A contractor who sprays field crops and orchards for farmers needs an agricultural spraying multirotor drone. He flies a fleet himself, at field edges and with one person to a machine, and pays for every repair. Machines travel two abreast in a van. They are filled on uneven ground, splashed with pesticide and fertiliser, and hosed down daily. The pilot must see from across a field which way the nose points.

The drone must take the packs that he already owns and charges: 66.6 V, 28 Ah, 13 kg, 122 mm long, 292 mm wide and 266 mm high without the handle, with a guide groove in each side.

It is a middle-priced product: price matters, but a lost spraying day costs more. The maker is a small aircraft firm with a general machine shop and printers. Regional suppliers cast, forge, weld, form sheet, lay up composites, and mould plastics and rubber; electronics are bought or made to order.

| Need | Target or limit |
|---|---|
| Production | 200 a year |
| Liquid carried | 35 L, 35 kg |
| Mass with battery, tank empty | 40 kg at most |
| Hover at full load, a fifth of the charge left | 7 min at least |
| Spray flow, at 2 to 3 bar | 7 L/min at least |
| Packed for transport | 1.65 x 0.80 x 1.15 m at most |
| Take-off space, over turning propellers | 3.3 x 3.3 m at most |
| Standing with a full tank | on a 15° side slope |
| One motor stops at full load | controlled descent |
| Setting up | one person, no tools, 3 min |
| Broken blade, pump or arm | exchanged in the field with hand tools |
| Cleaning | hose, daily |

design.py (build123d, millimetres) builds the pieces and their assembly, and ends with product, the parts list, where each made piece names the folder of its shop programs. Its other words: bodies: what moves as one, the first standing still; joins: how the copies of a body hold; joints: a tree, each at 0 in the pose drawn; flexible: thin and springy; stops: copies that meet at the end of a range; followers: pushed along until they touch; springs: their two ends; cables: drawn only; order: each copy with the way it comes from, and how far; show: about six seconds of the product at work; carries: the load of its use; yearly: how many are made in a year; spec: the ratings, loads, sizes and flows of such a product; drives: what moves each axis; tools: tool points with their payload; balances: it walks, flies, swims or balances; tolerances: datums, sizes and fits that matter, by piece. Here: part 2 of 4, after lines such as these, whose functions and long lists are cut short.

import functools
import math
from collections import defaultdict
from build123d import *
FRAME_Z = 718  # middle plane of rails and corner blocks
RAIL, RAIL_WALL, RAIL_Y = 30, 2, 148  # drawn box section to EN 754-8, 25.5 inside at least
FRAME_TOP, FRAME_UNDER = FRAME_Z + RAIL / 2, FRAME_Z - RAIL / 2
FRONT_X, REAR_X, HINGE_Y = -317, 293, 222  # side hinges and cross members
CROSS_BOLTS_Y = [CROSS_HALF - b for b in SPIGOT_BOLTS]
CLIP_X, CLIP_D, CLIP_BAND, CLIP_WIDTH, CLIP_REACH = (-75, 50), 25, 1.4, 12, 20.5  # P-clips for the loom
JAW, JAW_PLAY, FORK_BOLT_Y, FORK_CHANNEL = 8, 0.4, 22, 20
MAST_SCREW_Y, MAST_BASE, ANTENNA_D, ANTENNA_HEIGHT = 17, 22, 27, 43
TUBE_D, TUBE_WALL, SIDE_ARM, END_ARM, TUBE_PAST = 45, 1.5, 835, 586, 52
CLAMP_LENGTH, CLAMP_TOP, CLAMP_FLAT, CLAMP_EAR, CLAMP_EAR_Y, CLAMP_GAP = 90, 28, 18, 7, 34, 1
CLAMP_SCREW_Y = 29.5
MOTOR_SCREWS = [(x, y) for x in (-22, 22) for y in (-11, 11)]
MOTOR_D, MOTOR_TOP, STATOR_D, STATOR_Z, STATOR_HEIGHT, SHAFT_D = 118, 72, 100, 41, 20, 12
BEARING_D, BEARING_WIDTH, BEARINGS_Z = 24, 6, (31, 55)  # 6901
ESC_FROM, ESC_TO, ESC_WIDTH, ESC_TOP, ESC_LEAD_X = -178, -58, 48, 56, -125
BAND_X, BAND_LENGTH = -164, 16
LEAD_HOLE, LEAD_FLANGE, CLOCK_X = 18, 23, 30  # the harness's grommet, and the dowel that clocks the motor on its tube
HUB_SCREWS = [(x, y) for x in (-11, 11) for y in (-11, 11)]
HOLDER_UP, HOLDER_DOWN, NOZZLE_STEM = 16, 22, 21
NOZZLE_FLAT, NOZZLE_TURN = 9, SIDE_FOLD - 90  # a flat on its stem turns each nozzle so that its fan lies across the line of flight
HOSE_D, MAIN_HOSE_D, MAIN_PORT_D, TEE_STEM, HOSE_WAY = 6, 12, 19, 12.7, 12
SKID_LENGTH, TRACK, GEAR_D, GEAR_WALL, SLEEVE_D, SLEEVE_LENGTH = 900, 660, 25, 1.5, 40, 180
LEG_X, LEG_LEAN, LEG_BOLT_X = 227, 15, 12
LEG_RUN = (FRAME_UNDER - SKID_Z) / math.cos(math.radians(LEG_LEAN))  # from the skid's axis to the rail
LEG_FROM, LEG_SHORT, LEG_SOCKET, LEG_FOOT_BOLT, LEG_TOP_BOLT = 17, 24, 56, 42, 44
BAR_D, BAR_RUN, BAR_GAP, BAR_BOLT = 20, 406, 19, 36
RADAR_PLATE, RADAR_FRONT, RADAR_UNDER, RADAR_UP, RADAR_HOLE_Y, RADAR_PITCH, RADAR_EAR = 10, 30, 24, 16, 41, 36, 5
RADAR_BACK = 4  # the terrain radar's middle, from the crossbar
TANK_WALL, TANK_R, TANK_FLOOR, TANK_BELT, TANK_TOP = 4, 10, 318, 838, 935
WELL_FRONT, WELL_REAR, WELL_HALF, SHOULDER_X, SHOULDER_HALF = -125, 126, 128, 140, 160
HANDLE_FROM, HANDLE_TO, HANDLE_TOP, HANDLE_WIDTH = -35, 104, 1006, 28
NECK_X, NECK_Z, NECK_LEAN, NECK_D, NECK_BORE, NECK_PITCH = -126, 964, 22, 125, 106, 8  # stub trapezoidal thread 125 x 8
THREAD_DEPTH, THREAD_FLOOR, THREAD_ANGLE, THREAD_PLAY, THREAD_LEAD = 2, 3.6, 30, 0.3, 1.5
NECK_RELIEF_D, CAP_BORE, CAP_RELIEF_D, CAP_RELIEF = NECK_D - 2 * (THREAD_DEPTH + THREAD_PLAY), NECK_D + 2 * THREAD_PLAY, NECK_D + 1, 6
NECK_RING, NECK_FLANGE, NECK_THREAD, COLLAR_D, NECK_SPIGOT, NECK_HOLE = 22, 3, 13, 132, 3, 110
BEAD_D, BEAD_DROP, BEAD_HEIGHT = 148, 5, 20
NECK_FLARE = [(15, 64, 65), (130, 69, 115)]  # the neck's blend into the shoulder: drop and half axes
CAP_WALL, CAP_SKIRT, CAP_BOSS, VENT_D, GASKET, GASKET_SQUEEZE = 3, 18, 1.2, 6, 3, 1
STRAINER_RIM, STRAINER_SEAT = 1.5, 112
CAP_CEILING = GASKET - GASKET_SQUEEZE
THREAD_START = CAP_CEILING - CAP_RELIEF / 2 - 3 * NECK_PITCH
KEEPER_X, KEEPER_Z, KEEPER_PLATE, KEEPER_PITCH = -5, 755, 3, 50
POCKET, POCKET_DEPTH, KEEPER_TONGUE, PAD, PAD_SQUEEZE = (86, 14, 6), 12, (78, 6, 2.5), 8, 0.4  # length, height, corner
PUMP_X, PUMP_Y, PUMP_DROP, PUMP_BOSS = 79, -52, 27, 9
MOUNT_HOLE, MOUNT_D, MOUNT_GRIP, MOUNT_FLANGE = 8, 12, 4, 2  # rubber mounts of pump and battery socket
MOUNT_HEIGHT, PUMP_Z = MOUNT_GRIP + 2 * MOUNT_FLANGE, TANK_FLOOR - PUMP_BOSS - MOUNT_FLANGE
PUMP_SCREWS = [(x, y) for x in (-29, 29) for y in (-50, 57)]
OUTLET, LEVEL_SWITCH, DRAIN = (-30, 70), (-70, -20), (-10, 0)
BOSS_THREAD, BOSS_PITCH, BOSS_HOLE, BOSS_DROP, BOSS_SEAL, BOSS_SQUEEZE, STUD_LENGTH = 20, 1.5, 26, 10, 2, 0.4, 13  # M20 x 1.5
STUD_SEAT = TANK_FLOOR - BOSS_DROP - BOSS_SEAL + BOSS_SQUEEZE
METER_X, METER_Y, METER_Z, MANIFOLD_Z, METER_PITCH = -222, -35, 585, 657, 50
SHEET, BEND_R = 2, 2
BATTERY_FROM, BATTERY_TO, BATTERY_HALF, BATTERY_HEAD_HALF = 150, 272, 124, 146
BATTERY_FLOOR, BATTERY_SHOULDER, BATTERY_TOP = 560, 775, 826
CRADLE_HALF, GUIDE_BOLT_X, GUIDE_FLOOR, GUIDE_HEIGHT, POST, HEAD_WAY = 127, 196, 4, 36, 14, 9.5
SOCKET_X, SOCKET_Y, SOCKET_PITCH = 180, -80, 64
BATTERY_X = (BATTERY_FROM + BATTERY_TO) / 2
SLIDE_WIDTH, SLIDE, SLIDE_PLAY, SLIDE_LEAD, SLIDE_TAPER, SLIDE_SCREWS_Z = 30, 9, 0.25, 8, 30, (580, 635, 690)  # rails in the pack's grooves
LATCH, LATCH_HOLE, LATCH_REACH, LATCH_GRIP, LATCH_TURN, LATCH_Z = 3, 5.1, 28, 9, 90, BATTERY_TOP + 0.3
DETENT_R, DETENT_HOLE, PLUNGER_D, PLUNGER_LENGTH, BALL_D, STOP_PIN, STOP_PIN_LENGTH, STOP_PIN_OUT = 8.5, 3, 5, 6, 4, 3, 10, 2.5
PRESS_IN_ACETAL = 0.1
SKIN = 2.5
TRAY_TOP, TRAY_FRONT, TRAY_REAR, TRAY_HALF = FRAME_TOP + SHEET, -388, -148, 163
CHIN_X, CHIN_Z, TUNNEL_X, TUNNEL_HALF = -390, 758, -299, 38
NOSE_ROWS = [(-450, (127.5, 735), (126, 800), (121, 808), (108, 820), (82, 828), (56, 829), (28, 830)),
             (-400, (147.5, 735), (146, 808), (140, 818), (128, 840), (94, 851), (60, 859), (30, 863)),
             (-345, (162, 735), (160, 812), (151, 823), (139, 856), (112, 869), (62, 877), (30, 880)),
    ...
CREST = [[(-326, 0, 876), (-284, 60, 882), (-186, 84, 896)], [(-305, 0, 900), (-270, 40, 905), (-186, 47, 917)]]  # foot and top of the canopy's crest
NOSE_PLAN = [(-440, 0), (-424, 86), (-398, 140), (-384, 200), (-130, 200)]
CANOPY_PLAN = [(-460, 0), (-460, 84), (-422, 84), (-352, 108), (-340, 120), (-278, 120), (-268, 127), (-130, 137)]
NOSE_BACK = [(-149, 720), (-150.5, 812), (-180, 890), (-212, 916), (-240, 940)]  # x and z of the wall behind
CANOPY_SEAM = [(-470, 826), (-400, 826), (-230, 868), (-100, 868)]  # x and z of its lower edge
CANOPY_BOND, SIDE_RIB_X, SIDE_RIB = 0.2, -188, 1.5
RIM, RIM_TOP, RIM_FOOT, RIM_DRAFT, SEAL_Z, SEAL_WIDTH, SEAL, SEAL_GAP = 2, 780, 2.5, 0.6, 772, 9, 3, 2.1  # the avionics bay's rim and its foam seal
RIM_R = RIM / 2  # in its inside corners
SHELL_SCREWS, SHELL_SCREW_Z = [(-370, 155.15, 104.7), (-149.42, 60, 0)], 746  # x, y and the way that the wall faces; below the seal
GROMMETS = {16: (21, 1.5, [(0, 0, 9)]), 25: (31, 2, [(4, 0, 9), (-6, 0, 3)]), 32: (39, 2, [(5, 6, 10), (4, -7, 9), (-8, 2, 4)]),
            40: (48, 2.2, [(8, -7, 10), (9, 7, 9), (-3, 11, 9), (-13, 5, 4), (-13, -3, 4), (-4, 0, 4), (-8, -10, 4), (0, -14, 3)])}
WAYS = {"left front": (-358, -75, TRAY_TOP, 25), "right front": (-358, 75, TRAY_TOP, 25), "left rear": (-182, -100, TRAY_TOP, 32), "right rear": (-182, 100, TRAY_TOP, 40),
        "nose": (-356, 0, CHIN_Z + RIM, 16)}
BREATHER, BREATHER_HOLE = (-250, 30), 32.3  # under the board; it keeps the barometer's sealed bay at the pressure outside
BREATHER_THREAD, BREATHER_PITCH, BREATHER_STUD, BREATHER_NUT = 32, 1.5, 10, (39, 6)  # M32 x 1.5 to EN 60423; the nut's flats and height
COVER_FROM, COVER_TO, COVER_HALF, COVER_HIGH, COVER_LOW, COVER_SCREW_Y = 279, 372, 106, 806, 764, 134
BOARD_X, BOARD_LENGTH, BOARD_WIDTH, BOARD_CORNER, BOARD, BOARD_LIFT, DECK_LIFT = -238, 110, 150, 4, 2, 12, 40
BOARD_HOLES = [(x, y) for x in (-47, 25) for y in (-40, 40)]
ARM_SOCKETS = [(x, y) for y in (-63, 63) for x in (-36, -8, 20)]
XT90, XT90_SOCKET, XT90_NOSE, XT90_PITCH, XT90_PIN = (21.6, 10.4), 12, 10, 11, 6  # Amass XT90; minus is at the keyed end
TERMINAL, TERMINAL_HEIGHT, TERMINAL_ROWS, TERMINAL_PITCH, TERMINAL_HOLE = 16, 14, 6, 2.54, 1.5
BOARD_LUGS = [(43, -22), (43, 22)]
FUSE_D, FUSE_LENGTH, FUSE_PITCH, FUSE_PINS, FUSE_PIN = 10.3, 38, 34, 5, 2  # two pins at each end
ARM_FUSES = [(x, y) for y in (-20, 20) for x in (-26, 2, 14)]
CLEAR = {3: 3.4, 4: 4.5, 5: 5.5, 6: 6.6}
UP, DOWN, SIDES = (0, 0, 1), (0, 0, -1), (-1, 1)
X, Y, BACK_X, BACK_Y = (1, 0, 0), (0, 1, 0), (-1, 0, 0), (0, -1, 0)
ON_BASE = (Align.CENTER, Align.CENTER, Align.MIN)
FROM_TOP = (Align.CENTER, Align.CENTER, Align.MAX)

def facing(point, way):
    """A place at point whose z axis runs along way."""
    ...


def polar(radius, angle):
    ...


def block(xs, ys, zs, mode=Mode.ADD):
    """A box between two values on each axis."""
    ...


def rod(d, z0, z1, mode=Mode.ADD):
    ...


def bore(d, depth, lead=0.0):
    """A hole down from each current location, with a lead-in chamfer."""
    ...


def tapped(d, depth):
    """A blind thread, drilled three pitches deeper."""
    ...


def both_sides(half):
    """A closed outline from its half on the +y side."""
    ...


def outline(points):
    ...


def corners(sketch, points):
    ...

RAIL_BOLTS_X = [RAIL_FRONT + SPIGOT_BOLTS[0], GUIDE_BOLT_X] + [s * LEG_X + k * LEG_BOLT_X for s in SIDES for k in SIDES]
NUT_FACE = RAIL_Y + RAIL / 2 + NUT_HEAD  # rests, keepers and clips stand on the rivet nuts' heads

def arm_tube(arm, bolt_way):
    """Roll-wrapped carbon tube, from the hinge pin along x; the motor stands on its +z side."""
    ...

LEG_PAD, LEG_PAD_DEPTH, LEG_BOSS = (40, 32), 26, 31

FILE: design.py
def make_leg_socket():
    """The leg's axis is z; the pad lies flat under the rail."""
    pad = Rot(-LEG_LEAN, 0, 0)
    with BuildPart() as socket:
        with BuildSketch(Plane.XY.offset(-LEG_PAD_DEPTH)):
            RectangleRounded(*LEG_PAD, 5)
        extrude(amount=LEG_PAD_DEPTH + 10)
        rod(LEG_BOSS, -LEG_SOCKET, -LEG_PAD_DEPTH)
        split(bisect_by=Plane(pad), keep=Keep.BOTTOM)
        with Locations(facing((0, 0, -LEG_SOCKET), DOWN)):
            bore(GEAR_D + 0.15, LEG_SOCKET - LEG_SHORT, 0.5)
        with Locations(*[pad * Pos(s * LEG_BOLT_X, LEG_BOLT_Y, 0) for s in SIDES]):
            tapped(5, 14.5)
        with Locations(facing((0, 0, -LEG_TOP_BOLT), (1, 0, 0))):
            rod(CLEAR[4], -GEAR_D, GEAR_D, Mode.SUBTRACT)
    return socket.part


LEG_BOLT_Y = RAIL_Y - TRACK / 2 + LEG_RUN * math.sin(math.radians(LEG_LEAN))
RADAR_FRONT_HOLES = [RADAR_UP + s * RADAR_PITCH / 2 for s in SIDES]
RADAR_UNDER_HOLES = [RADAR_BACK + s * RADAR_PITCH / 2 for s in SIDES]
RADAR_PLATE_BACK = 22


def make_radar_plate():
    """Slides on the crossbar (z); a set screw holds its tilt."""
    with BuildPart() as plate:
        with BuildSketch() as side:
            outline([(-RADAR_PLATE_BACK, -RADAR_UNDER), (RADAR_FRONT, -RADAR_UNDER), (RADAR_FRONT, 54), (-8, 54), (-RADAR_PLATE_BACK, 14)])
            fillet(side.vertices(), 3)
            with Locations((3, 33)):
                RectangleRounded(17, 32, 4.5, mode=Mode.SUBTRACT)
        extrude(amount=RADAR_PLATE / 2, both=True)
        with Locations((0, 0, RADAR_PLATE / 2)):
            bore(BAR_D + 0.15, RADAR_PLATE, 0.5)
        with Locations(*[facing((RADAR_FRONT, y, 0), (1, 0, 0)) for y in RADAR_FRONT_HOLES], *[facing((x, -RADAR_UNDER, 0), (0, -1, 0)) for x in RADAR_UNDER_HOLES]):
            tapped(4, 8.5)
        with Locations(facing((-RADAR_PLATE_BACK, 0, 0), (-1, 0, 0))):
            bore(5, RADAR_PLATE_BACK)
    return plate.part


# ---------------------------------------------------------------- tank

NECK = Pos(NECK_X, 0, NECK_Z) * Rot(0, -NECK_LEAN, 0)


def ring(x0, x1, half, corner, z):
    """A level octagon."""
    return Wire.make_polygon([(x, y, z) for x, y in both_sides([(x0, half - corner), (x0 + corner, half), (x1 - corner, half), (x1, half - corner)])])


def tank_dent(plane, length, width, corner, depth, lean):
    spread = math.tan(math.radians(lean))
    with BuildPart() as dent:
        for h in (1, -depth):
            with BuildSketch(plane.offset(h)):
                RectangleRounded(length + 2 * h * spread, width + 2 * h * spread, corner + h * spread)
        loft(ruled=True)
        if lean < 45:
            fillet(dent.faces().sort_by(Axis(plane.origin, plane.z_dir))[0].edges(), 2)
    return dent.part


def tank_body():
    r = TANK_R
    well = [ring(WELL_FRONT + r, WELL_REAR - r, WELL_HALF - r, 8, z) for z in (TANK_FLOOR + r, FRAME_TOP + 40)]
    top = [ring(r - SHOULDER_X, SHOULDER_X - r, SHOULDER_HALF - r, 13, z) for z in (FRAME_TOP + r, TANK_BELT - 4)] + [ring(-62, 102, 68, 10, TANK_TOP - r)]
    with BuildPart() as tank:
        for rings in (well, top):
            add(offset(Solid.make_loft(rings, ruled=True), r, mode=Mode.PRIVATE))
        with BuildPart() as handle:
            with BuildSketch(Plane.XZ) as side:
                outline([(HANDLE_FROM, TANK_TOP - 25), (HANDLE_TO + 6, TANK_TOP - 25), (HANDLE_TO, HANDLE_TOP), (HANDLE_FROM, HANDLE_TOP)])
                fillet(side.vertices().group_by(Axis.Y)[-1], 12)
                with Locations((28, 966)):
                    RectangleRounded(84, 36, 9, mode=Mode.SUBTRACT)
            extrude(amount=HANDLE_WIDTH / 2, both=True)
            fillet([e for e in handle.edges() if abs(e.center().Y) > HANDLE_WIDTH / 2 - 0.1 and e.center().Z > TANK_TOP - 10], 7)
        with BuildPart() as neck:
            with Locations(NECK * Pos(0, 0, -NECK_RING)):
                rod(COLLAR_D, -BEAD_HEIGHT, 0)
            fillet(neck.edges().filter_by(GeomType.CIRCLE).sort_by(Axis.Z)[-1], 6)
        with BuildPart():
            for drop, half_length, half_width in NECK_FLARE:
                with BuildSketch(Plane(NECK).offset(-NECK_RING - drop)):
                    Ellipse(half_length, half_width)
            loft(ruled=True)
        with BuildPart() as bead:
            with Locations(NECK * Pos(0, 0, -NECK_RING - BEAD_DROP)):
                rod(BEAD_D, -BEAD_HEIGHT, 0)
            fillet(bead.edges().filter_by(GeomType.CIRCLE), 7)
        rise, run = TANK_TOP - r - TANK_BELT + 4, SHOULDER_HALF - r - 68
        for s in SIDES:
            normal = Vector(0, s * rise, run).normalized()
            middle = Vector(26, s * (68 + run / 2), TANK_BELT - 4 + rise / 2)
            for dent in ((Plane((-8, s * WELL_HALF, (TANK_FLOOR + FRAME_TOP) / 2 - 40), x_dir=X, z_dir=(0, s, 0)), 40, 440, 12, 4, 55),  # stiffening groove
                         (Plane(middle + normal * r, x_dir=X, z_dir=normal), 140, 70, 12, 5, 55),  # panel
                         (Plane((KEEPER_X, s * SHOULDER_HALF, KEEPER_Z), x_dir=X, z_dir=(0, s, 0)), *POCKET, POCKET_DEPTH, 2)):  # keeper pocket
                add(tank_dent(*dent), mode=Mode.SUBTRACT)
    return tank.part


TANK_HOLES = [(at, BOSS_HOLE) for at in (OUTLET, LEVEL_SWITCH, DRAIN)]


def make_tank():
    with BuildPart() as tank:
        add(tank_body())
        offset(amount=-TANK_WALL, mode=Mode.SUBTRACT)
        with Locations(NECK * Pos(0, 0, -NECK_RING)):
            bore(NECK_HOLE, TANK_WALL + 1)
        for (x, y), d in TANK_HOLES:
            with Locations((x, y, TANK_FLOOR + TANK_WALL + 1)):
                bore(d, TANK_WALL + 1)
    return tank.part


def thread_groove(floor, outward, start):
    """Three turns of the filler thread's groove, up from z = start; it opens from the radius floor, outward (1) or inward (-1)."""
    depth = THREAD_DEPTH + 1
    mouth = THREAD_FLOOR / 2 + depth * math.tan(math.radians(THREAD_ANGLE / 2))
    with BuildPart() as turn:
        with BuildLine() as path:
            Helix(NECK_PITCH, NECK_PITCH, floor)
        with BuildSketch(Plane.XZ):
            outline(both_sides([(floor, THREAD_FLOOR / 2), (floor + outward * depth, mouth)]))
        sweep(path=path.line, is_frenet=True)
    return [Pos(0, 0, start + k * NECK_PITCH) * turn.part for k in range(3)]


def make_neck_ring():
    """Spin-welded on the tank's collar."""
    grooves = thread_groove(NECK_D / 2 - THREAD_DEPTH, 1, THREAD_START + NECK_PITCH / 2)
    with BuildPart() as neck:
        rod(NECK_D, -NECK_THREAD, 0)
        chamfer(neck.edges().sort_by(Axis.Z)[-1], THREAD_LEAD)
        for groove in grooves:
            add(groove, mode=Mode.SUBTRACT)
        rod(NECK_RELIEF_D, -NECK_RING, -NECK_THREAD)
        rod(COLLAR_D, -NECK_RING, NECK_FLANGE - NECK_RING)
        rod(NECK_HOLE - 0.4, -NECK_RING - NECK_SPIGOT, -NECK_RING)
        rod(NECK_BORE, -NECK_RING - NECK_SPIGOT, 0, Mode.SUBTRACT)
        bore(STRAINER_SEAT, STRAINER_RIM)
    return neck.part


def cap_body():
    with BuildPart() as cap:
        with Locations((0, 0, -CAP_SKIRT)):
            Cone(NECK_D / 2 + 3, NECK_D / 2 + 2.5, CAP_SKIRT + CAP_CEILING + CAP_WALL, align=ON_BASE)
        fillet(cap.edges().sort_by(Axis.Z)[-1], 2.5)
        with PolarLocations(NECK_D / 2 + 2.4, 18), Locations((0, 0, -CAP_SKIRT)):
            Cone(1.8, 1.2, CAP_SKIRT + 2, align=ON_BASE)  # grip ribs
        with Locations((0, 0, CAP_CEILING + CAP_WALL)):
            Cone(12, 10.5, CAP_BOSS, align=ON_BASE)
        Cone(VENT_D / 2 - 0.05, VENT_D / 2 + 0.05, 8, align=ON_BASE, mode=Mode.SUBTRACT)  # for the vent valve
    return cap.part


def make_tank_cap():
    grooves = thread_groove(CAP_BORE / 2, -1, THREAD_START)
    with BuildPart() as cap:
        add(cap_body())
        rod(CAP_BORE - 2 * THREAD_DEPTH, -CAP_SKIRT, CAP_CEILING, Mode.SUBTRACT)
        rod(CAP_RELIEF_D, CAP_CEILING - CAP_RELIEF, CAP_CEILING, Mode.SUBTRACT)
        for groove in grooves:
            add(groove, mode=Mode.SUBTRACT)
    return cap.part


KEEPER_SHOULDER = NUT_FACE - SHOULDER_HALF + POCKET_DEPTH + PAD_SQUEEZE - PAD
KEEPER_REACH = KEEPER_SHOULDER + PAD - 2


def make_tank_keeper():
    """Its tongue (z) carries a rubber pad, which fills the tank's pocket and holds it in every direction"""
    length, up = POCKET[0] - 4, KEEPER_Z - FRAME_Z
    with BuildPart() as keeper:
        with BuildSketch():
            with Locations((0, up / 2 - 2)):
                RectangleRounded(length + 2, up + 18, 5)
            with Locations(*[(s * KEEPER_PITCH / 2, 0) for s in SIDES]):
                Circle(CLEAR[4] / 2, mode=Mode.SUBTRACT)
        extrude(amount=-KEEPER_PLATE)
        for size, reach in (((length, POCKET[1] - 4, 4.5), KEEPER_SHOULDER), (KEEPER_TONGUE, KEEPER_REACH)):
            with BuildSketch(Plane((0, up, 0))):
                RectangleRounded(*size)
            extrude(amount=reach)
    return keeper.part


def make_keeper_pad():
    with BuildPart() as pad:
        with BuildSketch():
            RectangleRounded(*POCKET)
            offset(amount=PAD_SQUEEZE)
            RectangleRounded(*KEEPER_TONGUE, mode=Mode.SUBTRACT)
        extrude(amount=PAD)
    return pad.part


def make_cap_gasket():
    """Closed-cell EPDM, kept in the cap behind the thread's crest."""
    with BuildPart() as gasket:
        rod(CAP_RELIEF_D + 0.6, 0, GASKET)
        rod(NECK_BORE + 2, 0, GASKET, Mode.SUBTRACT)
    return gasket.part


# ---------------------------------------------------------------- sheet metal

def bent(points, start, end, plane):
    """A strip of sheet from start to end along the plane's normal, bent along the middle line through points."""
    with BuildPart() as strip:
        with BuildSketch(plane.offset(start)):
            with BuildLine():
                FilletPolyline(*points, radius=BEND_R + SHEET / 2)
                offset(amount=SHEET / 2, side=Side.BOTH, kind=Kind.INTERSECTION, closed=True)
            make_face()
            for end_point, inner in ((points[0], points[1]), (points[-1], points[-2])):
                way = math.degrees(math.atan2(end_point[1] - inner[1], end_point[0] - inner[0]))
                with Locations(Pos(*end_point) * Rot(0, 0, way)):
                    Rectangle(2 * SHEET, 2 * SHEET, align=(Align.MIN, Align.CENTER), mode=Mode.SUBTRACT)
        extrude(amount=end - start, dir=plane.z_dir)
    return strip.part


CRADLE_LINE = [(s * y, z) for s in SIDES for y, z in [(CRADLE_HALF + SHEET / 2, BATTERY_FLOOR - SHEET / 2), (CRADLE_HALF + SHEET / 2, FRAME_TOP + SHEET / 2), (RAIL_Y + RAIL / 2, FRAME_TOP + SHEET / 2)][::s]]
CRADLE_BOLTS_X = [GUIDE_BOLT_X, LEG_X - LEG_BOLT_X, LEG_X + LEG_BOLT_X]
SOCKET_NOSE, SOCKET_HEIGHT = (25, 49), 20
CRADLE_WINDOWS = [(SOCKET_X, SOCKET_Y, SOCKET_NOSE[0] + 3, SOCKET_NOSE[1] + 3), (BATTERY_X, 35, 60, 130)]  # for the socket, and for air and wash water
SOCKET_STUDS = [(SOCKET_X, SOCKET_Y + s * SOCKET_PITCH / 2, BATTERY_FLOOR) for s in SIDES]
METER_LINE = [(METER_X + SHEET / 2, METER_Z - 24), (METER_X + SHEET / 2, FRAME_TOP - SHEET / 2), (METER_X - 28, FRAME_TOP - SHEET / 2)]
METER_WIDTH, METER_BOLTS = 66, [(METER_X - 17, METER_Y + 6 + s * 18) for s in SIDES]
METER_SCREWS = [(METER_Y + s * METER_PITCH / 2, z) for z in (METER_Z + 17, MANIFOLD_Z + 17) for s in SIDES]


def make_battery_cradle():
    with BuildPart() as cradle:
        add(bent(CRADLE_LINE, BATTERY_FROM, BATTERY_TO, Plane.YZ))
        with Locations(*[(x, s * RAIL_Y, TRAY_TOP) for x in CRADLE_BOLTS_X for s in SIDES]):
            bore(CLEAR[5], SHEET)
        for x, y, length, width in CRADLE_WINDOWS:
            with BuildSketch(Plane((x, y, BATTERY_FLOOR))):
                RectangleRounded(length, width, BEND_R)
            extrude(amount=-SHEET, mode=Mode.SUBTRACT)
        with Locations(*SOCKET_STUDS):
            bore(4, SHEET)
        with Locations(*[facing((BATTERY_X, s * CRADLE_HALF, z), (0, -s, 0)) for z in SLIDE_SCREWS_Z for s in SIDES]):
            bore(CLEAR[4], SHEET)
    return cradle.part


def make_meter_bracket():
    with BuildPart() as bracket:
        add(bent(METER_LINE, -METER_Y - METER_WIDTH / 2, -METER_Y + METER_WIDTH / 2, Plane.XZ))
        with Locations(*[(x, y, FRAME_TOP) for x, y in METER_BOLTS]):
            bore(CLEAR[4], SHEET)
        with Locations(*[facing((METER_X, y, z), (-1, 0, 0)) for y, z in METER_SCREWS]):
            bore(CLEAR[4], SHEET)
    return bracket.part


MODULES_Y = 106  # CAN hub and RTK module, on the tray


TRAY_PLAN = [(TUNNEL_X, TUNNEL_HALF), (TRAY_FRONT, TUNNEL_HALF), (TRAY_FRONT, 150.5), (-345, 162), (-295, TRAY_HALF), (TRAY_REAR, TRAY_HALF)]


def make_tray():
    """Every hole in it is filled by a grommet, the breather, or a screw set in sealant."""
    with BuildPart() as tray:
        with BuildSketch() as plan:
            outline(both_sides(TRAY_PLAN))
            fillet(corners(plan, both_sides(TRAY_PLAN[:1])), 8)
            with Locations(*[(x, s * RAIL_Y) for x in RAIL_BOLTS_X if x < 0 for s in SIDES], *[(FRONT_X, s * y) for y in CROSS_BOLTS_Y for s in SIDES]):
                Circle(CLEAR[5] / 2, mode=Mode.SUBTRACT)
            with Locations(*METER_BOLTS):
                Circle(CLEAR[4] / 2, mode=Mode.SUBTRACT)
            with Locations(*[(BOARD_X + x, y) for x, y in BOARD_HOLES]):
                Circle(CLEAR[3] / 2, mode=Mode.SUBTRACT)
            with Locations(BREATHER):
                Circle(BREATHER_HOLE / 2, mode=Mode.SUBTRACT)
            for x, y, z, d in WAYS.values():
                if z == TRAY_TOP:
                    with Locations((x, y)):
                        Circle(d / 2, mode=Mode.SUBTRACT)
        extrude(amount=SHEET)
    return tray.part


DECK_SLOT_Y = 51


def make_deck():
    with BuildPart() as deck:
        with BuildSketch():
            with Locations((11, 0)):
                RectangleRounded(132, 92, 6)
            with Locations((ARM_SOCKETS[1][0], 0)):
                RectangleRounded(84, 2 * ARM_SOCKETS[-1][1], 3)
            with Locations(*ARM_SOCKETS):
                Circle(XT90[1] / 2 + 0.4, mode=Mode.SUBTRACT)
            with Locations(*[(x, math.copysign(DECK_SLOT_Y, y)) for x, y in ARM_SOCKETS]):
                SlotOverall(21, 7, mode=Mode.SUBTRACT)  # signal leads
            with Locations(*BOARD_HOLES):
                Circle(CLEAR[3] / 2, mode=Mode.SUBTRACT)
        extrude(amount=SHEET)
    return deck.part


def make_power_board():
    with BuildPart() as board:
        with BuildSketch():
            RectangleRounded(BOARD_LENGTH, BOARD_WIDTH, BOARD_CORNER)
            with Locations(*BOARD_HOLES):
                Circle(1.6, mode=Mode.SUBTRACT)
            with Locations(*BOARD_LUGS), GridLocations(TERMINAL_PITCH, TERMINAL_PITCH, TERMINAL_ROWS, TERMINAL_ROWS):
                Circle(TERMINAL_HOLE / 2, mode=Mode.SUBTRACT)
            with Locations(*ARM_SOCKETS), GridLocations(XT90_PITCH, 0, 2, 1):
                Circle(XT90_PIN / 2 + 0.1, mode=Mode.SUBTRACT)
            with Locations(*ARM_FUSES), GridLocations(FUSE_PINS, FUSE_PITCH, 2, 2):
                Circle(FUSE_PIN / 2 + 0.1, mode=Mode.SUBTRACT)
        extrude(amount=BOARD)
    return board.part


def latch_slot():
    """The stop pin runs in it."""
    return SlotArc(CenterArc((0, 0), DETENT_R, 181 - LATCH_TURN, LATCH_TURN - 2, mode=Mode.PRIVATE), STOP_PIN + 0.3, mode=Mode.PRIVATE)


def make_battery_latch():
    """A quarter-turn finger with a raised grip. A sprung ball drops into one hole when it is shut, and into the other when it is open."""
    slot = latch_slot()
    with BuildPart() as latch:
        with BuildSketch():
            Circle(DETENT_R + 4)
            with Locations((LATCH_REACH, 0)):
                Circle((POST - 1) / 2)
            make_hull()
            add(slot, mode=Mode.SUBTRACT)
            with Locations(polar(DETENT_R, 0), polar(DETENT_R, -LATCH_TURN)):
                Circle(DETENT_HOLE / 2, mode=Mode.SUBTRACT)
            Circle(LATCH_HOLE / 2, mode=Mode.SUBTRACT)
        extrude(amount=LATCH)
        with BuildSketch(Plane((LATCH_REACH - 5, 0, LATCH))):
            SlotOverall(20, 4)
        extrude(amount=LATCH_GRIP)
    return latch.part


# ---------------------------------------------------------------- covers

INSERT_D, INSERT_LENGTH, SHORT_INSERT = 5, 6, 4  # M4 heat-set inserts


def make_battery_guide():
    """A foot on the cradle's flange, and a post for the latch, its detent and its stop pin."""
    with BuildPart() as guide:
        with BuildSketch(Plane.XZ) as side:
            outline([(BATTERY_FROM + 8, 0), (LEG_X + 26, 0), (LEG_X + 26, 27), (LEG_X + 17, GUIDE_HEIGHT), (BATTERY_FROM + 8, GUIDE_HEIGHT)])
            fillet(side.vertices().group_by(Axis.Y)[-1], 9)
        extrude(amount=RAIL / 2 - 2, both=True)
        with BuildSketch(Plane((LEG_X, 0, GUIDE_HEIGHT))):
            Rectangle(POST, RAIL - 4)
        extrude(amount=LATCH_Z - TRAY_TOP - GUIDE_HEIGHT)
        with Locations((GUIDE_BOLT_X, 0)):
            rod(CLEAR[5], 0, GUIDE_FLOOR, Mode.SUBTRACT)
            rod(HEAD_WAY, GUIDE_FLOOR, GUIDE_HEIGHT, Mode.SUBTRACT)
        with Locations(*[(x, 0) for x in CRADLE_BOLTS_X[1:]]):
            rod(HEAD_WAY, 0, GUIDE_HEIGHT, Mode.SUBTRACT)  # the leg's bolts bear on the cradle, and their heads locate the guide
        with Locations((LEG_X, 0, LATCH_Z - TRAY_TOP)):
            bore(INSERT_D, INSERT_LENGTH + 2)
            with Locations((0, DETENT_R)):
                bore(PLUNGER_D - PRESS_IN_ACETAL, PLUNGER_LENGTH)
            with Locations((0, -DETENT_R)):
                bore(STOP_PIN - PRESS_IN_ACETAL, STOP_PIN_LENGTH - STOP_PIN_OUT)
    return guide.part


def make_right_battery_guide():
    return mirror(make_battery_guide(), Plane.XZ)


SLIDE_HOLES = [(0, z - FRAME_TOP) for z in SLIDE_SCREWS_Z]


def make_battery_slide():
    """Stands on the cradle's wall (z = 0); its tapered top catches the pack's groove."""
    with BuildPart() as slide:
        with BuildSketch() as front:
            half = [(SLIDE_WIDTH / 2, BATTERY_FLOOR + 4 - FRAME_TOP), (SLIDE_WIDTH / 2, -SLIDE_TAPER), (SLIDE_WIDTH / 2 - SLIDE_LEAD, 0)]
            outline(half + [(-x, y) for x, y in reversed(half)])
            fillet(front.vertices(), 5)
            with Locations(*SLIDE_HOLES):
                Circle(INSERT_D / 2, mode=Mode.SUBTRACT)
        extrude(amount=SLIDE)
    return slide.part


@functools.cache
def nose_body(wall=0.0):
    """Shell and canopy as one faceted body, or with wall the room in it."""
    def section(x, *half):
        face = Face(Wire.make_polygon([(x, y, z) for y, z in half] + [(x, -y, z) for y, z in reversed(half)]))
        if not wall:
            return face.outer_wire()
        points = [Vector(x, half[0][0], half[0][1] - 5), *[Vector(x, y, z) for y, z in half[1:]], Vector(x, 0, half[-1][1])]
        normals = [(b - a).normalized().cross(Vector(-1, 0, 0)) for a, b in zip(points, points[1:])]
        inner = [p + (m + n) * (wall / (1 + m.dot(n))) for p, m, n in zip(points, normals[:1] + normals, normals)]
        return Wire.make_polygon(inner + [Vector(p.X, -p.Y, p.Z) for p in reversed(inner)])

    with BuildPart() as body:
        add(Solid.make_loft([section(*row) for row in NOSE_ROWS], ruled=True))
        for z, lean in ((FRAME_Z, -1), (FRAME_Z + 240, 3)):
            with BuildSketch(Plane.XY.offset(z)):
                outline(both_sides([(x + lean + wall, y) for x, y in NOSE_PLAN]))
        loft(ruled=True, mode=Mode.INTERSECT)
        add(Solid.make_loft([Wire.make_polygon([(x, y, z - 1.15 * wall) for x, y, z in half + [(x, -y, z) for x, y, z in half[:0:-1]]]) for half in CREST], ruled=True))
        with BuildSketch(Plane.XZ):
            outline([(x - wall * (1 + 0.4 * (k > 1)), z) for k, (x, z) in enumerate(NOSE_BACK)] + [(-100, 940), (-100, 720)])
        extrude(amount=200, both=True, mode=Mode.SUBTRACT)
    return body.part


def canopy_zone(gap):
    """All that lies over the canopy's seam."""
    with BuildPart() as zone:
        for z, draft in ((820, -1), (940, 1)):
            with BuildSketch(Plane.XY.offset(z)):
                outline(both_sides([(x, y and y + gap + draft) for x, y in CANOPY_PLAN]))
        loft(ruled=True)
        with BuildSketch(Plane.XZ):
            outline([(x, z - gap) for x, z in CANOPY_SEAM] + [(-100, 800), (-470, 800)])
        extrude(amount=200, both=True, mode=Mode.SUBTRACT)
    return zone.part


SHELL_SEATS = [facing((x, s * y, SHELL_SCREW_Z), (*polar(1, s * angle), 0)) for x, y, angle in SHELL_SCREWS for s in SIDES]


def hood_body(wall=0.0):
    """The nose with a recess for the canopy, or with wall the room in it."""
    with BuildPart() as recess:
        add(canopy_zone(wall + 0.15))
        add(nose_body(wall + SKIN + CANOPY_BOND), mode=Mode.SUBTRACT)
    with BuildPart() as body:
        add(nose_body(wall))
        add(recess.part, mode=Mode.SUBTRACT)
        if not wall:
            with BuildPart():
                with BuildSketch(*[Plane((SIDE_RIB_X, s * (TRAY_HALF + 1), TRAY_TOP)) for s in SIDES]):
                    Rectangle(6, 30)
                extrude(amount=150, taper=0.6)
                add(nose_body(-SIDE_RIB), mode=Mode.INTERSECT)
    return body.part


def nose_moulding():
    """One closed hood: its roof runs on under the canopy, so that no seam leads into the bay"""
    outside, inside = hood_body(), hood_body(SKIN)
    with BuildPart() as shell:
        add(outside)
        add(inside, mode=Mode.SUBTRACT)
        with BuildSketch(Plane.XZ):
            outline([(-470, FRAME_Z), (CHIN_X + 1, FRAME_Z), (CHIN_X - 1, CHIN_Z), (-470, CHIN_Z)])
        extrude(amount=200, both=True, mode=Mode.SUBTRACT)
    return shell.part


def make_nose_shell():
    with BuildPart() as shell:
        add(nose_moulding())
        with Locations(*SHELL_SEATS):
            rod(CLEAR[4], -2 * SKIN, SKIN, Mode.SUBTRACT)
    return shell.part


def make_canopy():
    with BuildPart() as canopy:
        add(nose_body())
        add(nose_body(SKIN), mode=Mode.SUBTRACT)
        add(canopy_zone(-0.15), mode=Mode.INTERSECT)
    return canopy.part


def bay_plan(inset):
    """The shell's inside at the height of the seal, less inset."""
    room = section(nose_body(SKIN), Plane.XY.offset(SEAL_Z), mode=Mode.PRIVATE)
    with BuildSketch() as plan:
        outline(sorted({(round(v.X, 2), round(v.Y, 2)) for v in room.vertices()}, key=lambda p: math.atan2(p[1], p[0] - BOARD_X)))
        offset(amount=-inset, kind=Kind.INTERSECTION)
    return plan.sketch


def under_rim(wall):
    """The air under the chin and round the nose fork, grown by wall."""
    with BuildPart() as air:
        with BuildSketch(Plane.XY.offset(CHIN_Z + wall)) as plan:
            outline(both_sides([(-470, TRAY_HALF), (TRAY_FRONT + wall, TRAY_HALF), (TRAY_FRONT + wall, TUNNEL_HALF + wall), (TUNNEL_X + wall, TUNNEL_HALF + wall)]))
            fillet(plan.vertices().group_by(Axis.X)[-1], 2 * RIM_R + wall)
            fillet(plan.vertices().filter_by(lambda v: v.X < TRAY_FRONT + 2 * RIM and abs(v.Y) < 2 * TUNNEL_HALF), 2 * RIM_R + RIM - wall)
        extrude(amount=CHIN_Z - FRAME_Z, dir=DOWN, taper=-RIM_DRAFT)
        fillet(air.edges().group_by(Axis.Z)[-1], RIM_R + wall)
    return air.part

def rim_body():
    """The rim as seen from above, with the air under it still filled."""
    lean = (SEAL_Z - TRAY_TOP) * math.tan(math.radians(RIM_DRAFT))
    foot, outside, inside = (Pos(0, 0, TRAY_TOP) * bay_plan(inset) for inset in (0.1, SEAL_GAP - lean, SEAL_GAP + RIM + lean))
    floor = under_rim(RIM)
    with BuildPart() as room:
        extrude(inside, amount=RIM_TOP - TRAY_TOP, taper=-RIM_DRAFT)
        upright = room.edges().filter_by(lambda e: TRAY_TOP + 1 < e.center().Z < RIM_TOP - 1)
        fillet(upright.filter_by(lambda e: e.center().X < TRAY_FRONT) + upright.group_by(Axis.X)[-1], 1.5 * RIM_R)
        add(floor, mode=Mode.SUBTRACT)
        fillet([e for e in room.edges(Select.NEW) if e.center().Z > TRAY_TOP + 1], RIM_R)
    with BuildPart() as body:
        extrude(outside, amount=RIM_TOP - TRAY_TOP, taper=RIM_DRAFT)
        extrude(foot, amount=RIM_FOOT)
        with BuildSketch(*[Plane((*point(seat, 0, 0, -SKIN)[:2], TRAY_TOP), x_dir=way(seat, UP), z_dir=UP) for seat in SHELL_SEATS]):
            Rectangle(SHORT_INSERT, 2 * INSERT_D + 2, align=(Align.MAX, Align.CENTER))
        extrude(amount=SHELL_SCREW_Z + INSERT_D + 1 - TRAY_TOP, taper=2 * RIM_DRAFT)
        add(room.part, mode=Mode.SUBTRACT)
    return body.part


def make_bay_rim():
    """Makes a tub of the tray: a wall all round, a floor over the chin and a hood over the nose fork"""
    body, air = rim_body(), under_rim(0)
    with BuildPart() as rim:
        add(body)
        add(air, mode=Mode.SUBTRACT)
        with Locations(WAYS["nose"][:3]):
            bore(WAYS["nose"][3], RIM)
        with Locations(*SHELL_SEATS):
            bore(INSERT_D, SKIN + 2 * SHORT_INSERT)
    return rim.part


def make_bay_seal():
    """Foam tape round the rim, drawn unsqueezed."""
    band = bay_plan(SEAL_GAP - SEAL) - bay_plan(SEAL_GAP)
    with BuildPart() as seal:
        extrude(Pos(0, 0, SEAL_Z) * band, amount=SEAL_WIDTH / 2, both=True)
    return seal.part


COVER_FOOT = 3


def tail_body():
    with BuildPart() as body:
        with BuildSketch(Plane.XY.offset(FRAME_TOP)):
            with Locations(((COVER_FROM + COVER_TO) / 2, 0)):
                Rectangle(COVER_TO - COVER_FROM, 2 * COVER_HALF)
        extrude(amount=COVER_HIGH - FRAME_TOP, taper=1)
        with BuildSketch(Plane.XZ):
            outline([(COVER_FROM + 9, COVER_HIGH), (COVER_TO, COVER_LOW), (COVER_TO, COVER_HIGH)])
        extrude(amount=COVER_HALF, both=True, mode=Mode.SUBTRACT)
        fillet([e for e in body.edges() if e.center().Z > FRAME_TOP + 1], 4)
    return body.part


def make_tail_cover():
    with BuildPart() as cover:
        add(tail_body())
        offset(amount=-SKIN, openings=cover.faces().sort_by(Axis.Z)[0])
        with BuildSketch(Plane.YZ.offset(COVER_FROM - 1)):
            outline([(s * y, z) for s in SIDES for y, z in [(TUNNEL_HALF + 3, FRAME_TOP), (TUNNEL_HALF + 2, FRAME_TOP + JAW + 0.3)][::s]])  # rests on the fork when leant on
        extrude(amount=COVER_TO - COVER_FROM + 2, mode=Mode.SUBTRACT)
        for s in SIDES:
            block((REAR_X - 9, REAR_X + 9), (s * (COVER_HALF - 1), s * (COVER_SCREW_Y + 7)), (FRAME_TOP, FRAME_TOP + COVER_FOOT))
            for y, d in ((CROSS_BOLTS_Y[0], HEAD_WAY), (COVER_SCREW_Y, CLEAR[4])):
                with Locations((REAR_X, s * y, FRAME_TOP + COVER_FOOT)):
                    bore(d, COVER_FOOT)
    return cover.part


# ---------------------------------------------------------------- bought units

GLAND_D, GLAND_LENGTH = 8, 8


def gland(at):
    """The sealed sleeve of a unit's moulded-on lead."""
    with Locations(at):
        rod(GLAND_D, -1, GLAND_LENGTH)


def make_motor_base():
    with BuildPart() as base:
        rod(MOTOR_D - 4, CLAMP_TOP, CLAMP_TOP + 10)
        chamfer(base.edges().sort_by(Axis.Z)[0], 3)
        rod(MOTOR_D - 9, CLAMP_TOP + 3, CLAMP_TOP + 10, Mode.SUBTRACT)
        rod(32, CLAMP_TOP, BEARINGS_Z[1] + BEARING_WIDTH)
        with Locations(*MOTOR_SCREWS):
            rod(9, CLAMP_TOP, CLAMP_TOP + 10)
            rod(4, CLAMP_TOP, CLAMP_TOP + 9, Mode.SUBTRACT)
        with PolarLocations(42, 10):
            rod(16, CLAMP_TOP, CLAMP_TOP + 3, Mode.SUBTRACT)  # cooling air
        rod(BEARING_D - 3, CLAMP_TOP, MOTOR_TOP, Mode.SUBTRACT)
        rod(BEARING_D, CLAMP_TOP, BEARINGS_Z[0] + BEARING_WIDTH, Mode.SUBTRACT)
        rod(BEARING_D, BEARINGS_Z[1], MOTOR_TOP, Mode.SUBTRACT)
    return base.part


def make_motor_stator():
    """24 wound teeth on a spoked hub"""
    with BuildPart() as stator:
        with BuildSketch(Plane.XY.offset(STATOR_Z)):
            Circle(STATOR_D / 2)
            with PolarLocations(STATOR_D / 2 - 6, 24):
                Rectangle(14, 2, mode=Mode.SUBTRACT)
            with PolarLocations(25, 6):
                Circle(7, mode=Mode.SUBTRACT)
            Circle(16, mode=Mode.SUBTRACT)
        extrude(amount=STATOR_HEIGHT)
    return stator.part


def make_motor_rotor():
    """Bell with its ring of magnets, and the shaft with its retaining collar."""
    r, low, gap = MOTOR_D / 2, STATOR_Z - 2, STATOR_D / 2 + 0.6
    with BuildPart() as rotor:
        with BuildSketch(Plane.XZ):
            outline([(0, CLAMP_TOP + 0.8), (7.5, CLAMP_TOP + 0.8), (7.5, BEARINGS_Z[0] - 0.1), (SHAFT_D / 2, BEARINGS_Z[0] - 0.1), (SHAFT_D / 2, 61.1), (7.5, 61.1), (7.5, 63),
                     (22, 63), (26, 68), (gap + 4, 66), (gap + 4, 61), (gap, 61), (gap, STATOR_Z), (gap + 4, STATOR_Z), (gap + 4, low),
                     (r - 1, low), (r - 1, 46), (r - 2, 47), (r - 2, 54), (r - 1, 55), (r - 1, 64), (r, 65), (r, 68), (r - 4, 70), (24, MOTOR_TOP),
                     (4.98, MOTOR_TOP), (4.98, MOTOR_TOP + 3), (0, MOTOR_TOP + 3)])
        revolve(axis=Axis.Z)
        with Locations(*[(x, y, MOTOR_TOP) for x, y in HUB_SCREWS]):
            bore(4, 8.5)
    return rotor.part


def make_motor_bearing():
    with BuildPart() as bearing:
        rod(BEARING_D, 0, BEARING_WIDTH)
        rod(SHAFT_D, 0, BEARING_WIDTH, Mode.SUBTRACT)
    return bearing.part


def make_speed_controller():
    """Potted and finned; it sits on the tube and is one with the motor's base."""
    half = ESC_WIDTH / 2
    with BuildPart() as esc:
        with BuildSketch(Plane.YZ.offset(ESC_FROM)):
            outline([(-half, 12), (half, 12), (half, ESC_TOP - 9), (half - 8, ESC_TOP), (8 - half, ESC_TOP), (-half, ESC_TOP - 9)])
        extrude(amount=ESC_TO - 3 - ESC_FROM)
        chamfer(esc.edges().group_by(Axis.X)[0].group_by(Axis.Z)[-1], 6)
        with BuildSketch(Plane((ESC_FROM + 21, 0, ESC_TOP))):
            Rectangle(28, ESC_WIDTH - 18)
        extrude(amount=7, taper=35)  # hood over the capacitors
        block((ESC_TO - 4, ESC_TO + 6), (-16, 16), (CLAMP_TOP - 4, CLAMP_TOP + 9))
        block((BAND_X - BAND_LENGTH / 2, BAND_X + BAND_LENGTH / 2), (-CLAMP_EAR_Y, CLAMP_EAR_Y), (CLAMP_GAP / 2, 13))
        with Locations(*[((ESC_FROM + ESC_TO) / 2 + 15, y, ESC_TOP) for y in (-10, -5, 0, 5, 10)]):
            Box(70, 2, 6, mode=Mode.SUBTRACT)
        with Locations(facing((0, 0, 0), (1, 0, 0))):
            rod(TUBE_D, ESC_FROM, 0, Mode.SUBTRACT)
        with Locations((ESC_LEAD_X, 0)):
            rod(LEAD_FLANGE + 1, 0, TUBE_D / 2 + 2, Mode.SUBTRACT)
        with Locations((0, 0, CLAMP_TOP + 3)):
            Cylinder(MOTOR_D / 2 - 2, 20, align=ON_BASE, mode=Mode.SUBTRACT)
            Cone(MOTOR_D / 2 - 5, MOTOR_D / 2 - 2, 3, align=FROM_TOP, mode=Mode.SUBTRACT)
        with Locations((BAND_X, -CLAMP_SCREW_Y), (BAND_X, CLAMP_SCREW_Y)):
            rod(4, 0, 11, Mode.SUBTRACT)
    return esc.part


def make_tube_plug():
    with BuildPart() as plug:
        rod(TUBE_D + 3, 0, 12)
        chamfer(plug.edges().sort_by(Axis.Z)[-1], 3)
        rod(TUBE_D - 5.4, -14, 0)
        for z in (-13, -9, -5):
            rod(TUBE_D - 2 * TUBE_WALL, z, z + 1)  # oversize ribs, drawn as the tube bends them
        rod(TUBE_D - 8.6, -14, 9, Mode.SUBTRACT)
        rod(26, 11, 12, Mode.SUBTRACT)
    return plug.part


def make_nozzle_body():
    """Its stem passes up through the holder; the side barrel holds the anti-drip diaphragm."""
    with BuildPart() as body:
        rod(NOZZLE_STEM, -HOLDER_DOWN, HOLDER_UP - 0.5)
        block((NOZZLE_FLAT, NOZZLE_STEM), (-NOZZLE_STEM, NOZZLE_STEM), (-HOLDER_DOWN, HOLDER_UP), Mode.SUBTRACT)
        block((-12, 12), (-2, 2), (-HOLDER_DOWN - 37, -HOLDER_DOWN - 34))  # bayonet lugs, which clock the cap
        rod(25, -HOLDER_DOWN - 4, -HOLDER_DOWN)
        rod(20, -HOLDER_DOWN - 38, -HOLDER_DOWN)
        with Locations(facing((0, 0, -HOLDER_DOWN - 15), (1, 0, 0))):
            rod(21, 0, 14)
            rod(30, 12, 25)
            rod(22, 25, 38)
        rod(5, -HOLDER_DOWN - 38, HOLDER_UP, Mode.SUBTRACT)
        rod(10, HOLDER_UP - 10, HOLDER_UP, Mode.SUBTRACT)
    return body.part


def make_nozzle_cap():
    """Bayonet cap with a 110 degree flat-fan tip; the fan lies along x."""
    top = -HOLDER_DOWN - 31
    with BuildPart() as cap:
        rod(28, top - 17, top)
        fillet(cap.edges().filter_by(GeomType.CIRCLE), 2)
        rod(17, top - 24, top - 16)
        with Locations((0, 0, top - 13)):
            Box(38, 5, 18)
        rod(20, top - 7, top, Mode.SUBTRACT)
        block((-12, 12), (-2, 2), (top - 6, top - 3), Mode.SUBTRACT)
        rod(1.4, top - 24, top, Mode.SUBTRACT)
        with Locations((0, 0, top - 24)):
            Box(10, 1.2, 3, mode=Mode.SUBTRACT)
    return cap.part


ELBOW_Z, ELBOW_REACH, ELBOW_D = 24, 21, 12.8


def make_nozzle_elbow():
    """Screws into the nozzle's stem, and its flange clamps the holder."""
    with BuildPart() as elbow:
        rod(10, -8, 0)
        rod(ELBOW_D, 0, ELBOW_Z + 7)
        rod(25, 0, 2)
        with BuildSketch():
            RegularPolygon(8.5, 6, major_radius=False)
        extrude(amount=12)
        with Locations(facing((0, 0, ELBOW_Z), BACK_X)):
            rod(ELBOW_D - 0.8, 0, ELBOW_REACH - 3)
            rod(8, 0, ELBOW_REACH)
            rod(ELBOW_D, ELBOW_REACH - 1.5, ELBOW_REACH)  # release collar
            rod(4, 0, ELBOW_REACH, Mode.SUBTRACT)
        rod(5, -8, ELBOW_Z + 2.5, Mode.SUBTRACT)
    return elbow.part


TEE_IN, TEE_OUT, TEE_HALF = 7.5, 27, 19.5


def make_hose_tee():
    """Its branch stands in the drop tube's wall and takes the hose from inside."""
    with BuildPart() as tee:
        with Locations(facing((0, 0, 0), Y)):
            rod(TEE_STEM, TEE_IN, TEE_OUT)
        with Locations(facing((0, TEE_OUT, 0), X)):
            rod(TEE_STEM + 0.3, -TEE_HALF, TEE_HALF)
            rod(4, -TEE_HALF, TEE_HALF, Mode.SUBTRACT)
        with Locations(facing((0, 0, 0), Y)):
            rod(4.5, TEE_IN, TEE_OUT, Mode.SUBTRACT)
    return tee.part


def make_antenna():
    with BuildPart() as antenna:
        rod(ANTENNA_D, 0, ANTENNA_HEIGHT)
        fillet(antenna.edges().sort_by(Axis.Z)[-1], 2)
        rod(6, -8, 0)
    return antenna.part


RADAR_HOLES = [(x, y) for x in (-RADAR_PITCH / 2, RADAR_PITCH / 2) for y in (-RADAR_HOLE_Y, RADAR_HOLE_Y)]
RADAR_SIZE, RADAR_DEPTH = (78, 70), 30


def make_radar():
    with BuildPart() as radar:
        with BuildSketch():
            RectangleRounded(RADAR_SIZE[0] - 8, 2 * RADAR_HOLE_Y + 12, 6)
        extrude(amount=RADAR_EAR)
        with BuildSketch():
            RectangleRounded(*RADAR_SIZE, 7)
        extrude(amount=RADAR_DEPTH)
        fillet(radar.edges().group_by(Axis.Z)[-1], 3)
        with Locations(*RADAR_HOLES):
            rod(CLEAR[4], 0, RADAR_EAR, Mode.SUBTRACT)
        gland(RADAR_LEAD)
    return radar.part


def make_battery():
    """A hard plastic case; the groove in each side is flared at its foot."""
    middle, groove = BATTERY_X, CRADLE_HALF - SLIDE - SLIDE_PLAY
    with BuildPart() as battery:
        block((BATTERY_FROM, BATTERY_TO), (-BATTERY_HALF, BATTERY_HALF), (BATTERY_FLOOR, BATTERY_SHOULDER))
        block((BATTERY_FROM, BATTERY_TO), (-BATTERY_HEAD_HALF, BATTERY_HEAD_HALF), (BATTERY_SHOULDER, BATTERY_TOP))
        fillet(battery.edges().filter_by(Axis.Z), 8)
        for s in SIDES:
            block((LEG_X - LATCH_REACH - POST, BATTERY_TO), (s * (RAIL_Y - RAIL / 2), s * RAIL_Y), (BATTERY_SHOULDER, BATTERY_TOP), Mode.SUBTRACT)
            for z, flare in ((BATTERY_FLOOR, 5), (BATTERY_FLOOR + 15, 0), (FRAME_TOP + 3, 0)):
                with BuildSketch(Plane((middle, s * (groove + SLIDE), z))):
                    Rectangle(SLIDE_WIDTH + 2 * (SLIDE_PLAY + flare), 2 * (SLIDE + flare))
            loft(ruled=True, mode=Mode.SUBTRACT)
        with BuildSketch(Plane.YZ.offset(middle)):
            with Locations((0, BATTERY_TOP)):
                RectangleRounded(140, 52, 12)
                RectangleRounded(112, 34, 8, mode=Mode.SUBTRACT)
        extrude(amount=10, both=True)  # handle
        block((middle - 30, middle + 30), (-55, 55), (BATTERY_TOP - 16, BATTERY_TOP), Mode.SUBTRACT)
        with Locations((SOCKET_X, SOCKET_Y, BATTERY_FLOOR)):
            Box(SOCKET_NOSE[0] + 1.2, SOCKET_NOSE[1] + 1.2, SOCKET_HEIGHT - 2, align=ON_BASE, mode=Mode.SUBTRACT)
    return battery.part


def make_battery_socket():
    """Floats on two rubber mounts, so that the slides carry the pack."""
    with BuildPart() as socket:
        Box(SOCKET_NOSE[0] + 7, SOCKET_PITCH + MOUNT_D + 2, MOUNT_GRIP, align=FROM_TOP)
        Box(*SOCKET_NOSE, SOCKET_HEIGHT, align=ON_BASE)
        chamfer(socket.edges().group_by(Axis.Z)[-1], 2)
        Box(SOCKET_NOSE[0] + 5, SOCKET_NOSE[1] + 1, 20, align=FROM_TOP)
        with Locations(*[(0, s * SOCKET_PITCH / 2) for s in SIDES]):
            bore(MOUNT_HOLE, MOUNT_GRIP)
    return socket.part


PUMP_FOOT, PUMP_HEAD, PUMP_PORT_X, PUMP_PORT_Y = MOUNT_GRIP, (-8, 50), 12, 66
PUMP_LEAD, METER_LEAD, LEVEL_LEAD, RADAR_LEAD = facing((-28, 5, -14), BACK_X), Pos(0, 0, 30), facing((-15, 0, -4.5), BACK_X), facing((18, 0, 0), DOWN)


def make_pump_body():
    """Hangs under its foot: motor, crank case and diaphragm head with two push-in ports."""
    with BuildPart() as pump:
        block((-36, 36), (-57, 64), (-PUMP_FOOT, 0))
        block((-28, 28), PUMP_HEAD, (-PUMP_DROP - 25, -PUMP_FOOT))
        block((-12, 12), (-57, PUMP_HEAD[0]), (-12, -PUMP_FOOT))
        with BuildSketch(Plane((0, -58, 3 - PUMP_DROP), z_dir=BACK_Y)):
            RectangleRounded(44, 44, 5)
        extrude(amount=14)  # the driver's case
        with Locations(facing((0, 0, -PUMP_DROP), (0, 1, 0))):
            rod(45, -60, PUMP_HEAD[0])
            rod(30.6, -62, -14, Mode.SUBTRACT)
            rod(6, -72, 14, Mode.SUBTRACT)
            rod(26, 4, 20, Mode.SUBTRACT)
        with Locations(*[facing((s * PUMP_PORT_X, PUMP_PORT_Y, -PUMP_DROP), (0, 1, 0)) for s in SIDES]):
            rod(MAIN_PORT_D, PUMP_HEAD[1] - PUMP_PORT_Y, 0)
            bore(8, 30)
        with Locations(facing((0, 40, -PUMP_DROP), (1, 0, 0))):
            rod(9, -PUMP_PORT_X - 5, PUMP_PORT_X + 5, Mode.SUBTRACT)  # valves and chamber
        with Locations(*PUMP_SCREWS):
            bore(MOUNT_HOLE, PUMP_FOOT)
        gland(PUMP_LEAD)
    return pump.part


def make_pump_rotor():
    """Magnet rotor, shaft and the eccentric that works the diaphragm"""
    with BuildPart() as rotor:
        rod(5.96, -69, 12)
        rod(30, -60, -16)
        with Locations((2, 0)):
            rod(18, 6, 18)
    return rotor.part


OUTLET_DROP, OUTLET_REACH = STUD_SEAT - (PUMP_Z - PUMP_DROP), 26


def make_tank_boss():
    """Spin-welded under the floor, so that filter and switch screw out from below"""
    with BuildPart() as boss:
        rod(BOSS_HOLE, 0, TANK_WALL)
        rod(BOSS_HOLE + 12, -3, 0)
        rod(BOSS_HOLE + 6, -BOSS_DROP, -3)
        rod(BOSS_THREAD, -BOSS_DROP, TANK_WALL, Mode.SUBTRACT)
    return boss.part


def tank_stud(height):
    with BuildPart() as stud:
        with BuildSketch():
            RegularPolygon(15, 6, major_radius=False, rotation=30)
        extrude(amount=-height)
        rod(BOSS_THREAD, 0, STUD_LENGTH)
    return stud.part


def make_tank_outlet():
    """Swivel elbow with a mesh finger inside the tank."""
    with BuildPart() as outlet:
        add(tank_stud(5))
        rod(17, STUD_LENGTH, 42)
        rod(22, -OUTLET_DROP - 11, -5)
        with Locations(facing((0, 0, -OUTLET_DROP), X)):
            rod(MAIN_PORT_D, 0, OUTLET_REACH)
            rod(8, 0, OUTLET_REACH, Mode.SUBTRACT)
        rod(13, -OUTLET_DROP - 5, 40, Mode.SUBTRACT)
        with Locations((0, 0, 27)):
            Box(BOSS_THREAD, 4, 24, mode=Mode.SUBTRACT)
    return outlet.part


def make_level_switch():
    with BuildPart() as switch:
        add(tank_stud(9))
        gland(LEVEL_LEAD)
        rod(14, STUD_LENGTH, 34)
    return switch.part


def make_vent_valve():
    """A duckbill: it lets in the air that replaces 8 L/min, and lets no liquid out"""
    seat = CAP_WALL + CAP_BOSS
    with BuildPart() as valve:
        rod(VENT_D + 4, 0, 1)
        rod(VENT_D + 0.5, -seat, 0)
        with Locations((0, 0, -seat)):
            Cone(VENT_D / 2 - 0.3, VENT_D / 2 + 0.8, 7, align=FROM_TOP)
        rod(VENT_D - 1.5, -seat - 7, 1, Mode.SUBTRACT)
    return valve.part


def make_strainer():
    with BuildPart() as strainer:
        rod(STRAINER_SEAT - 1, 0, STRAINER_RIM)
        Cone(NECK_BORE / 2 - 10, NECK_BORE / 2 - 0.3, 40, align=FROM_TOP)
        with Locations((0, 0, STRAINER_RIM)):
            Cone(NECK_BORE / 2 - 11, NECK_BORE / 2 - 1, 40, align=FROM_TOP, mode=Mode.SUBTRACT)
        with PolarLocations(24, 6):
            rod(16, -40, -30, Mode.SUBTRACT)  # mesh windows
    return strainer.part


def make_pump_boss():
    """Spin-welded under the tank's closed floor; a stainless insert is moulded into it"""
    with BuildPart() as boss:
        rod(18, 0, 3)
        rod(14, 3, PUMP_BOSS)
        rod(4, 1, PUMP_BOSS, Mode.SUBTRACT)
    return boss.part


def make_rubber_mount():
    """One goes in from each side of the plate. The screw draws up on their steel sleeves"""
    with BuildPart() as mount:
        rod(MOUNT_HOLE, 0, MOUNT_GRIP / 2)
        rod(MOUNT_D, MOUNT_GRIP / 2, MOUNT_HEIGHT / 2)
        rod(4.1, 0, MOUNT_HEIGHT, Mode.SUBTRACT)
    return mount.part


COCK, COCK_D, COCK_BORE = facing((0, 0, -19), BACK_Y), 16, 10


def make_drain_cock():
    with BuildPart() as cock:
        add(tank_stud(5))
        rod(28, -31, -5)
        rod(14, -44, -31)
        rod(COCK_BORE, -44, STUD_LENGTH, Mode.SUBTRACT)
        with Locations(COCK):
            rod(COCK_D, -9, 15, Mode.SUBTRACT)
    return cock.part


def make_drain_key():
    """The cock's plug with its wing, shut."""
    with BuildPart() as key:
        with Locations(COCK):
            rod(COCK_D - 0.06, -8.9, 17)
        block((-16, 16), (-27, -17), (COCK.position.Z - 2, COCK.position.Z + 2))
        with Locations(facing(COCK.position, X)):
            rod(COCK_BORE, -COCK_D, COCK_D, Mode.SUBTRACT)
    return key.part


COUPLING_SOCKET, COUPLING_LENGTH = 30, 50


def make_coupling_socket():
    """Its stem goes into the flowmeter's port. Both halves shut when they part"""
    with BuildPart() as socket:
        rod(8, -12, 0)
        rod(20, 0, COUPLING_SOCKET)
        rod(25, 16, COUPLING_SOCKET - 2)  # release sleeve
        rod(13, 10, COUPLING_SOCKET, Mode.SUBTRACT)
        rod(6.4, -12, 10, Mode.SUBTRACT)
    return socket.part


def make_coupling_plug():
    with BuildPart() as plug:
        rod(13, 10, COUPLING_SOCKET)
        rod(MAIN_PORT_D, COUPLING_SOCKET, COUPLING_LENGTH)
        rod(8, 10, COUPLING_LENGTH, Mode.SUBTRACT)
    return plug.part


def grommet(hole):
    """Drawn with its membrane stretched round the leads."""
    flange, thick, leads = GROMMETS[hole]
    with BuildPart() as ring_:
        rod(flange, 0, thick)
        rod(flange, -SHEET - thick, -SHEET)
        fillet(ring_.edges().filter_by(GeomType.CIRCLE), 0.4 * thick)
        rod(hole, -SHEET, 0)
        rod(hole - 4, 0, thick, Mode.SUBTRACT)
        for x, y, d in leads:
            with Locations((x, y)):
                rod(d, -SHEET - thick, 0, Mode.SUBTRACT)
    return ring_.part


def make_breather():
    """Air passes the windows of its cap and a membrane that keeps water out. The O-ring under its hexagon isn't drawn"""
    with BuildPart() as breather:
        with BuildSketch():
            RegularPolygon(18, 6, major_radius=False)
        extrude(amount=-5)
        rod(36, -14, -5)
        rod(BREATHER_THREAD, 0, BREATHER_STUD)
        rod(26, -4, BREATHER_STUD, Mode.SUBTRACT)
        rod(31, -12, -5, Mode.SUBTRACT)
        with Locations((0, 0, -9)), PolarLocations(17, 6):
            Box(6, 10, 4, mode=Mode.SUBTRACT)
    return breather.part


def make_breather_nut():
    flats, height = BREATHER_NUT
    with BuildPart() as nut:
        with BuildSketch():
            RegularPolygon(flats / 2, 6, major_radius=False)
            Circle(BREATHER_THREAD / 2, mode=Mode.SUBTRACT)
        extrude(amount=height)
    return nut.part


def make_lead_grommet():
    """Drawn as the arm tube's wall bends it."""
    with BuildPart() as ring_:
        with Locations(facing((0, 0, 0), X)):
            rod(TUBE_D + 3, -LEAD_FLANGE, LEAD_FLANGE)
            rod(TUBE_D - 2 * TUBE_WALL - 3, -LEAD_FLANGE, LEAD_FLANGE, Mode.SUBTRACT)
        rod(LEAD_FLANGE, 0, TUBE_D, Mode.INTERSECT)
        rod(LEAD_HOLE - 5, 0, TUBE_D, Mode.SUBTRACT)
        with Locations((-END_ARM - ESC_LEAD_X, 0)):
            add(arm_tube(END_ARM, UP), mode=Mode.SUBTRACT)
    return ring_.part


CLIP_R = CLIP_D / 2 + CLIP_BAND


def make_cable_clip():
    """The loom runs along y; the screw goes through both legs at +x."""
    with BuildPart() as clip:
        with BuildSketch(Plane.XZ):
            with Locations((0, CLIP_R)):
                Circle(CLIP_R)
            Rectangle(CLIP_REACH + CLIP_WIDTH / 2, 2 * CLIP_BAND, align=(Align.MIN, Align.MIN))
            with Locations((0, CLIP_R)):
                Circle(CLIP_D / 2, mode=Mode.SUBTRACT)
        extrude(amount=CLIP_WIDTH / 2, both=True)
        with Locations((CLIP_REACH, 0, 2 * CLIP_BAND)):
            bore(5.3, 2 * CLIP_BAND)
    return clip.part


METER_OUT, METER_HALF, MANIFOLD_PORTS, MANIFOLD_REACH = 16, 38, (-24, -8, 8, 24), 34
COUPLING = facing((METER_X - METER_OUT, METER_Y + METER_HALF, METER_Z), Y)


def meter_foot():
    with BuildPart() as foot:
        block((-11, 23), (-METER_PITCH / 2 - 6, METER_PITCH / 2 + 6), (0, 4))
        with Locations(*[(17, s * METER_PITCH / 2, 4) for s in SIDES]):
            bore(CLEAR[4], 4)
    return foot.part


def make_flowmeter():
    with BuildPart() as meter:
        add(meter_foot())
        rod(36, 0, 30)
        gland(METER_LEAD)
        with Locations(facing((0, 0, METER_OUT), (0, 1, 0))):
            rod(MAIN_PORT_D, -METER_HALF, METER_HALF)
            rod(8, -METER_HALF, METER_HALF, Mode.SUBTRACT)
    return meter.part
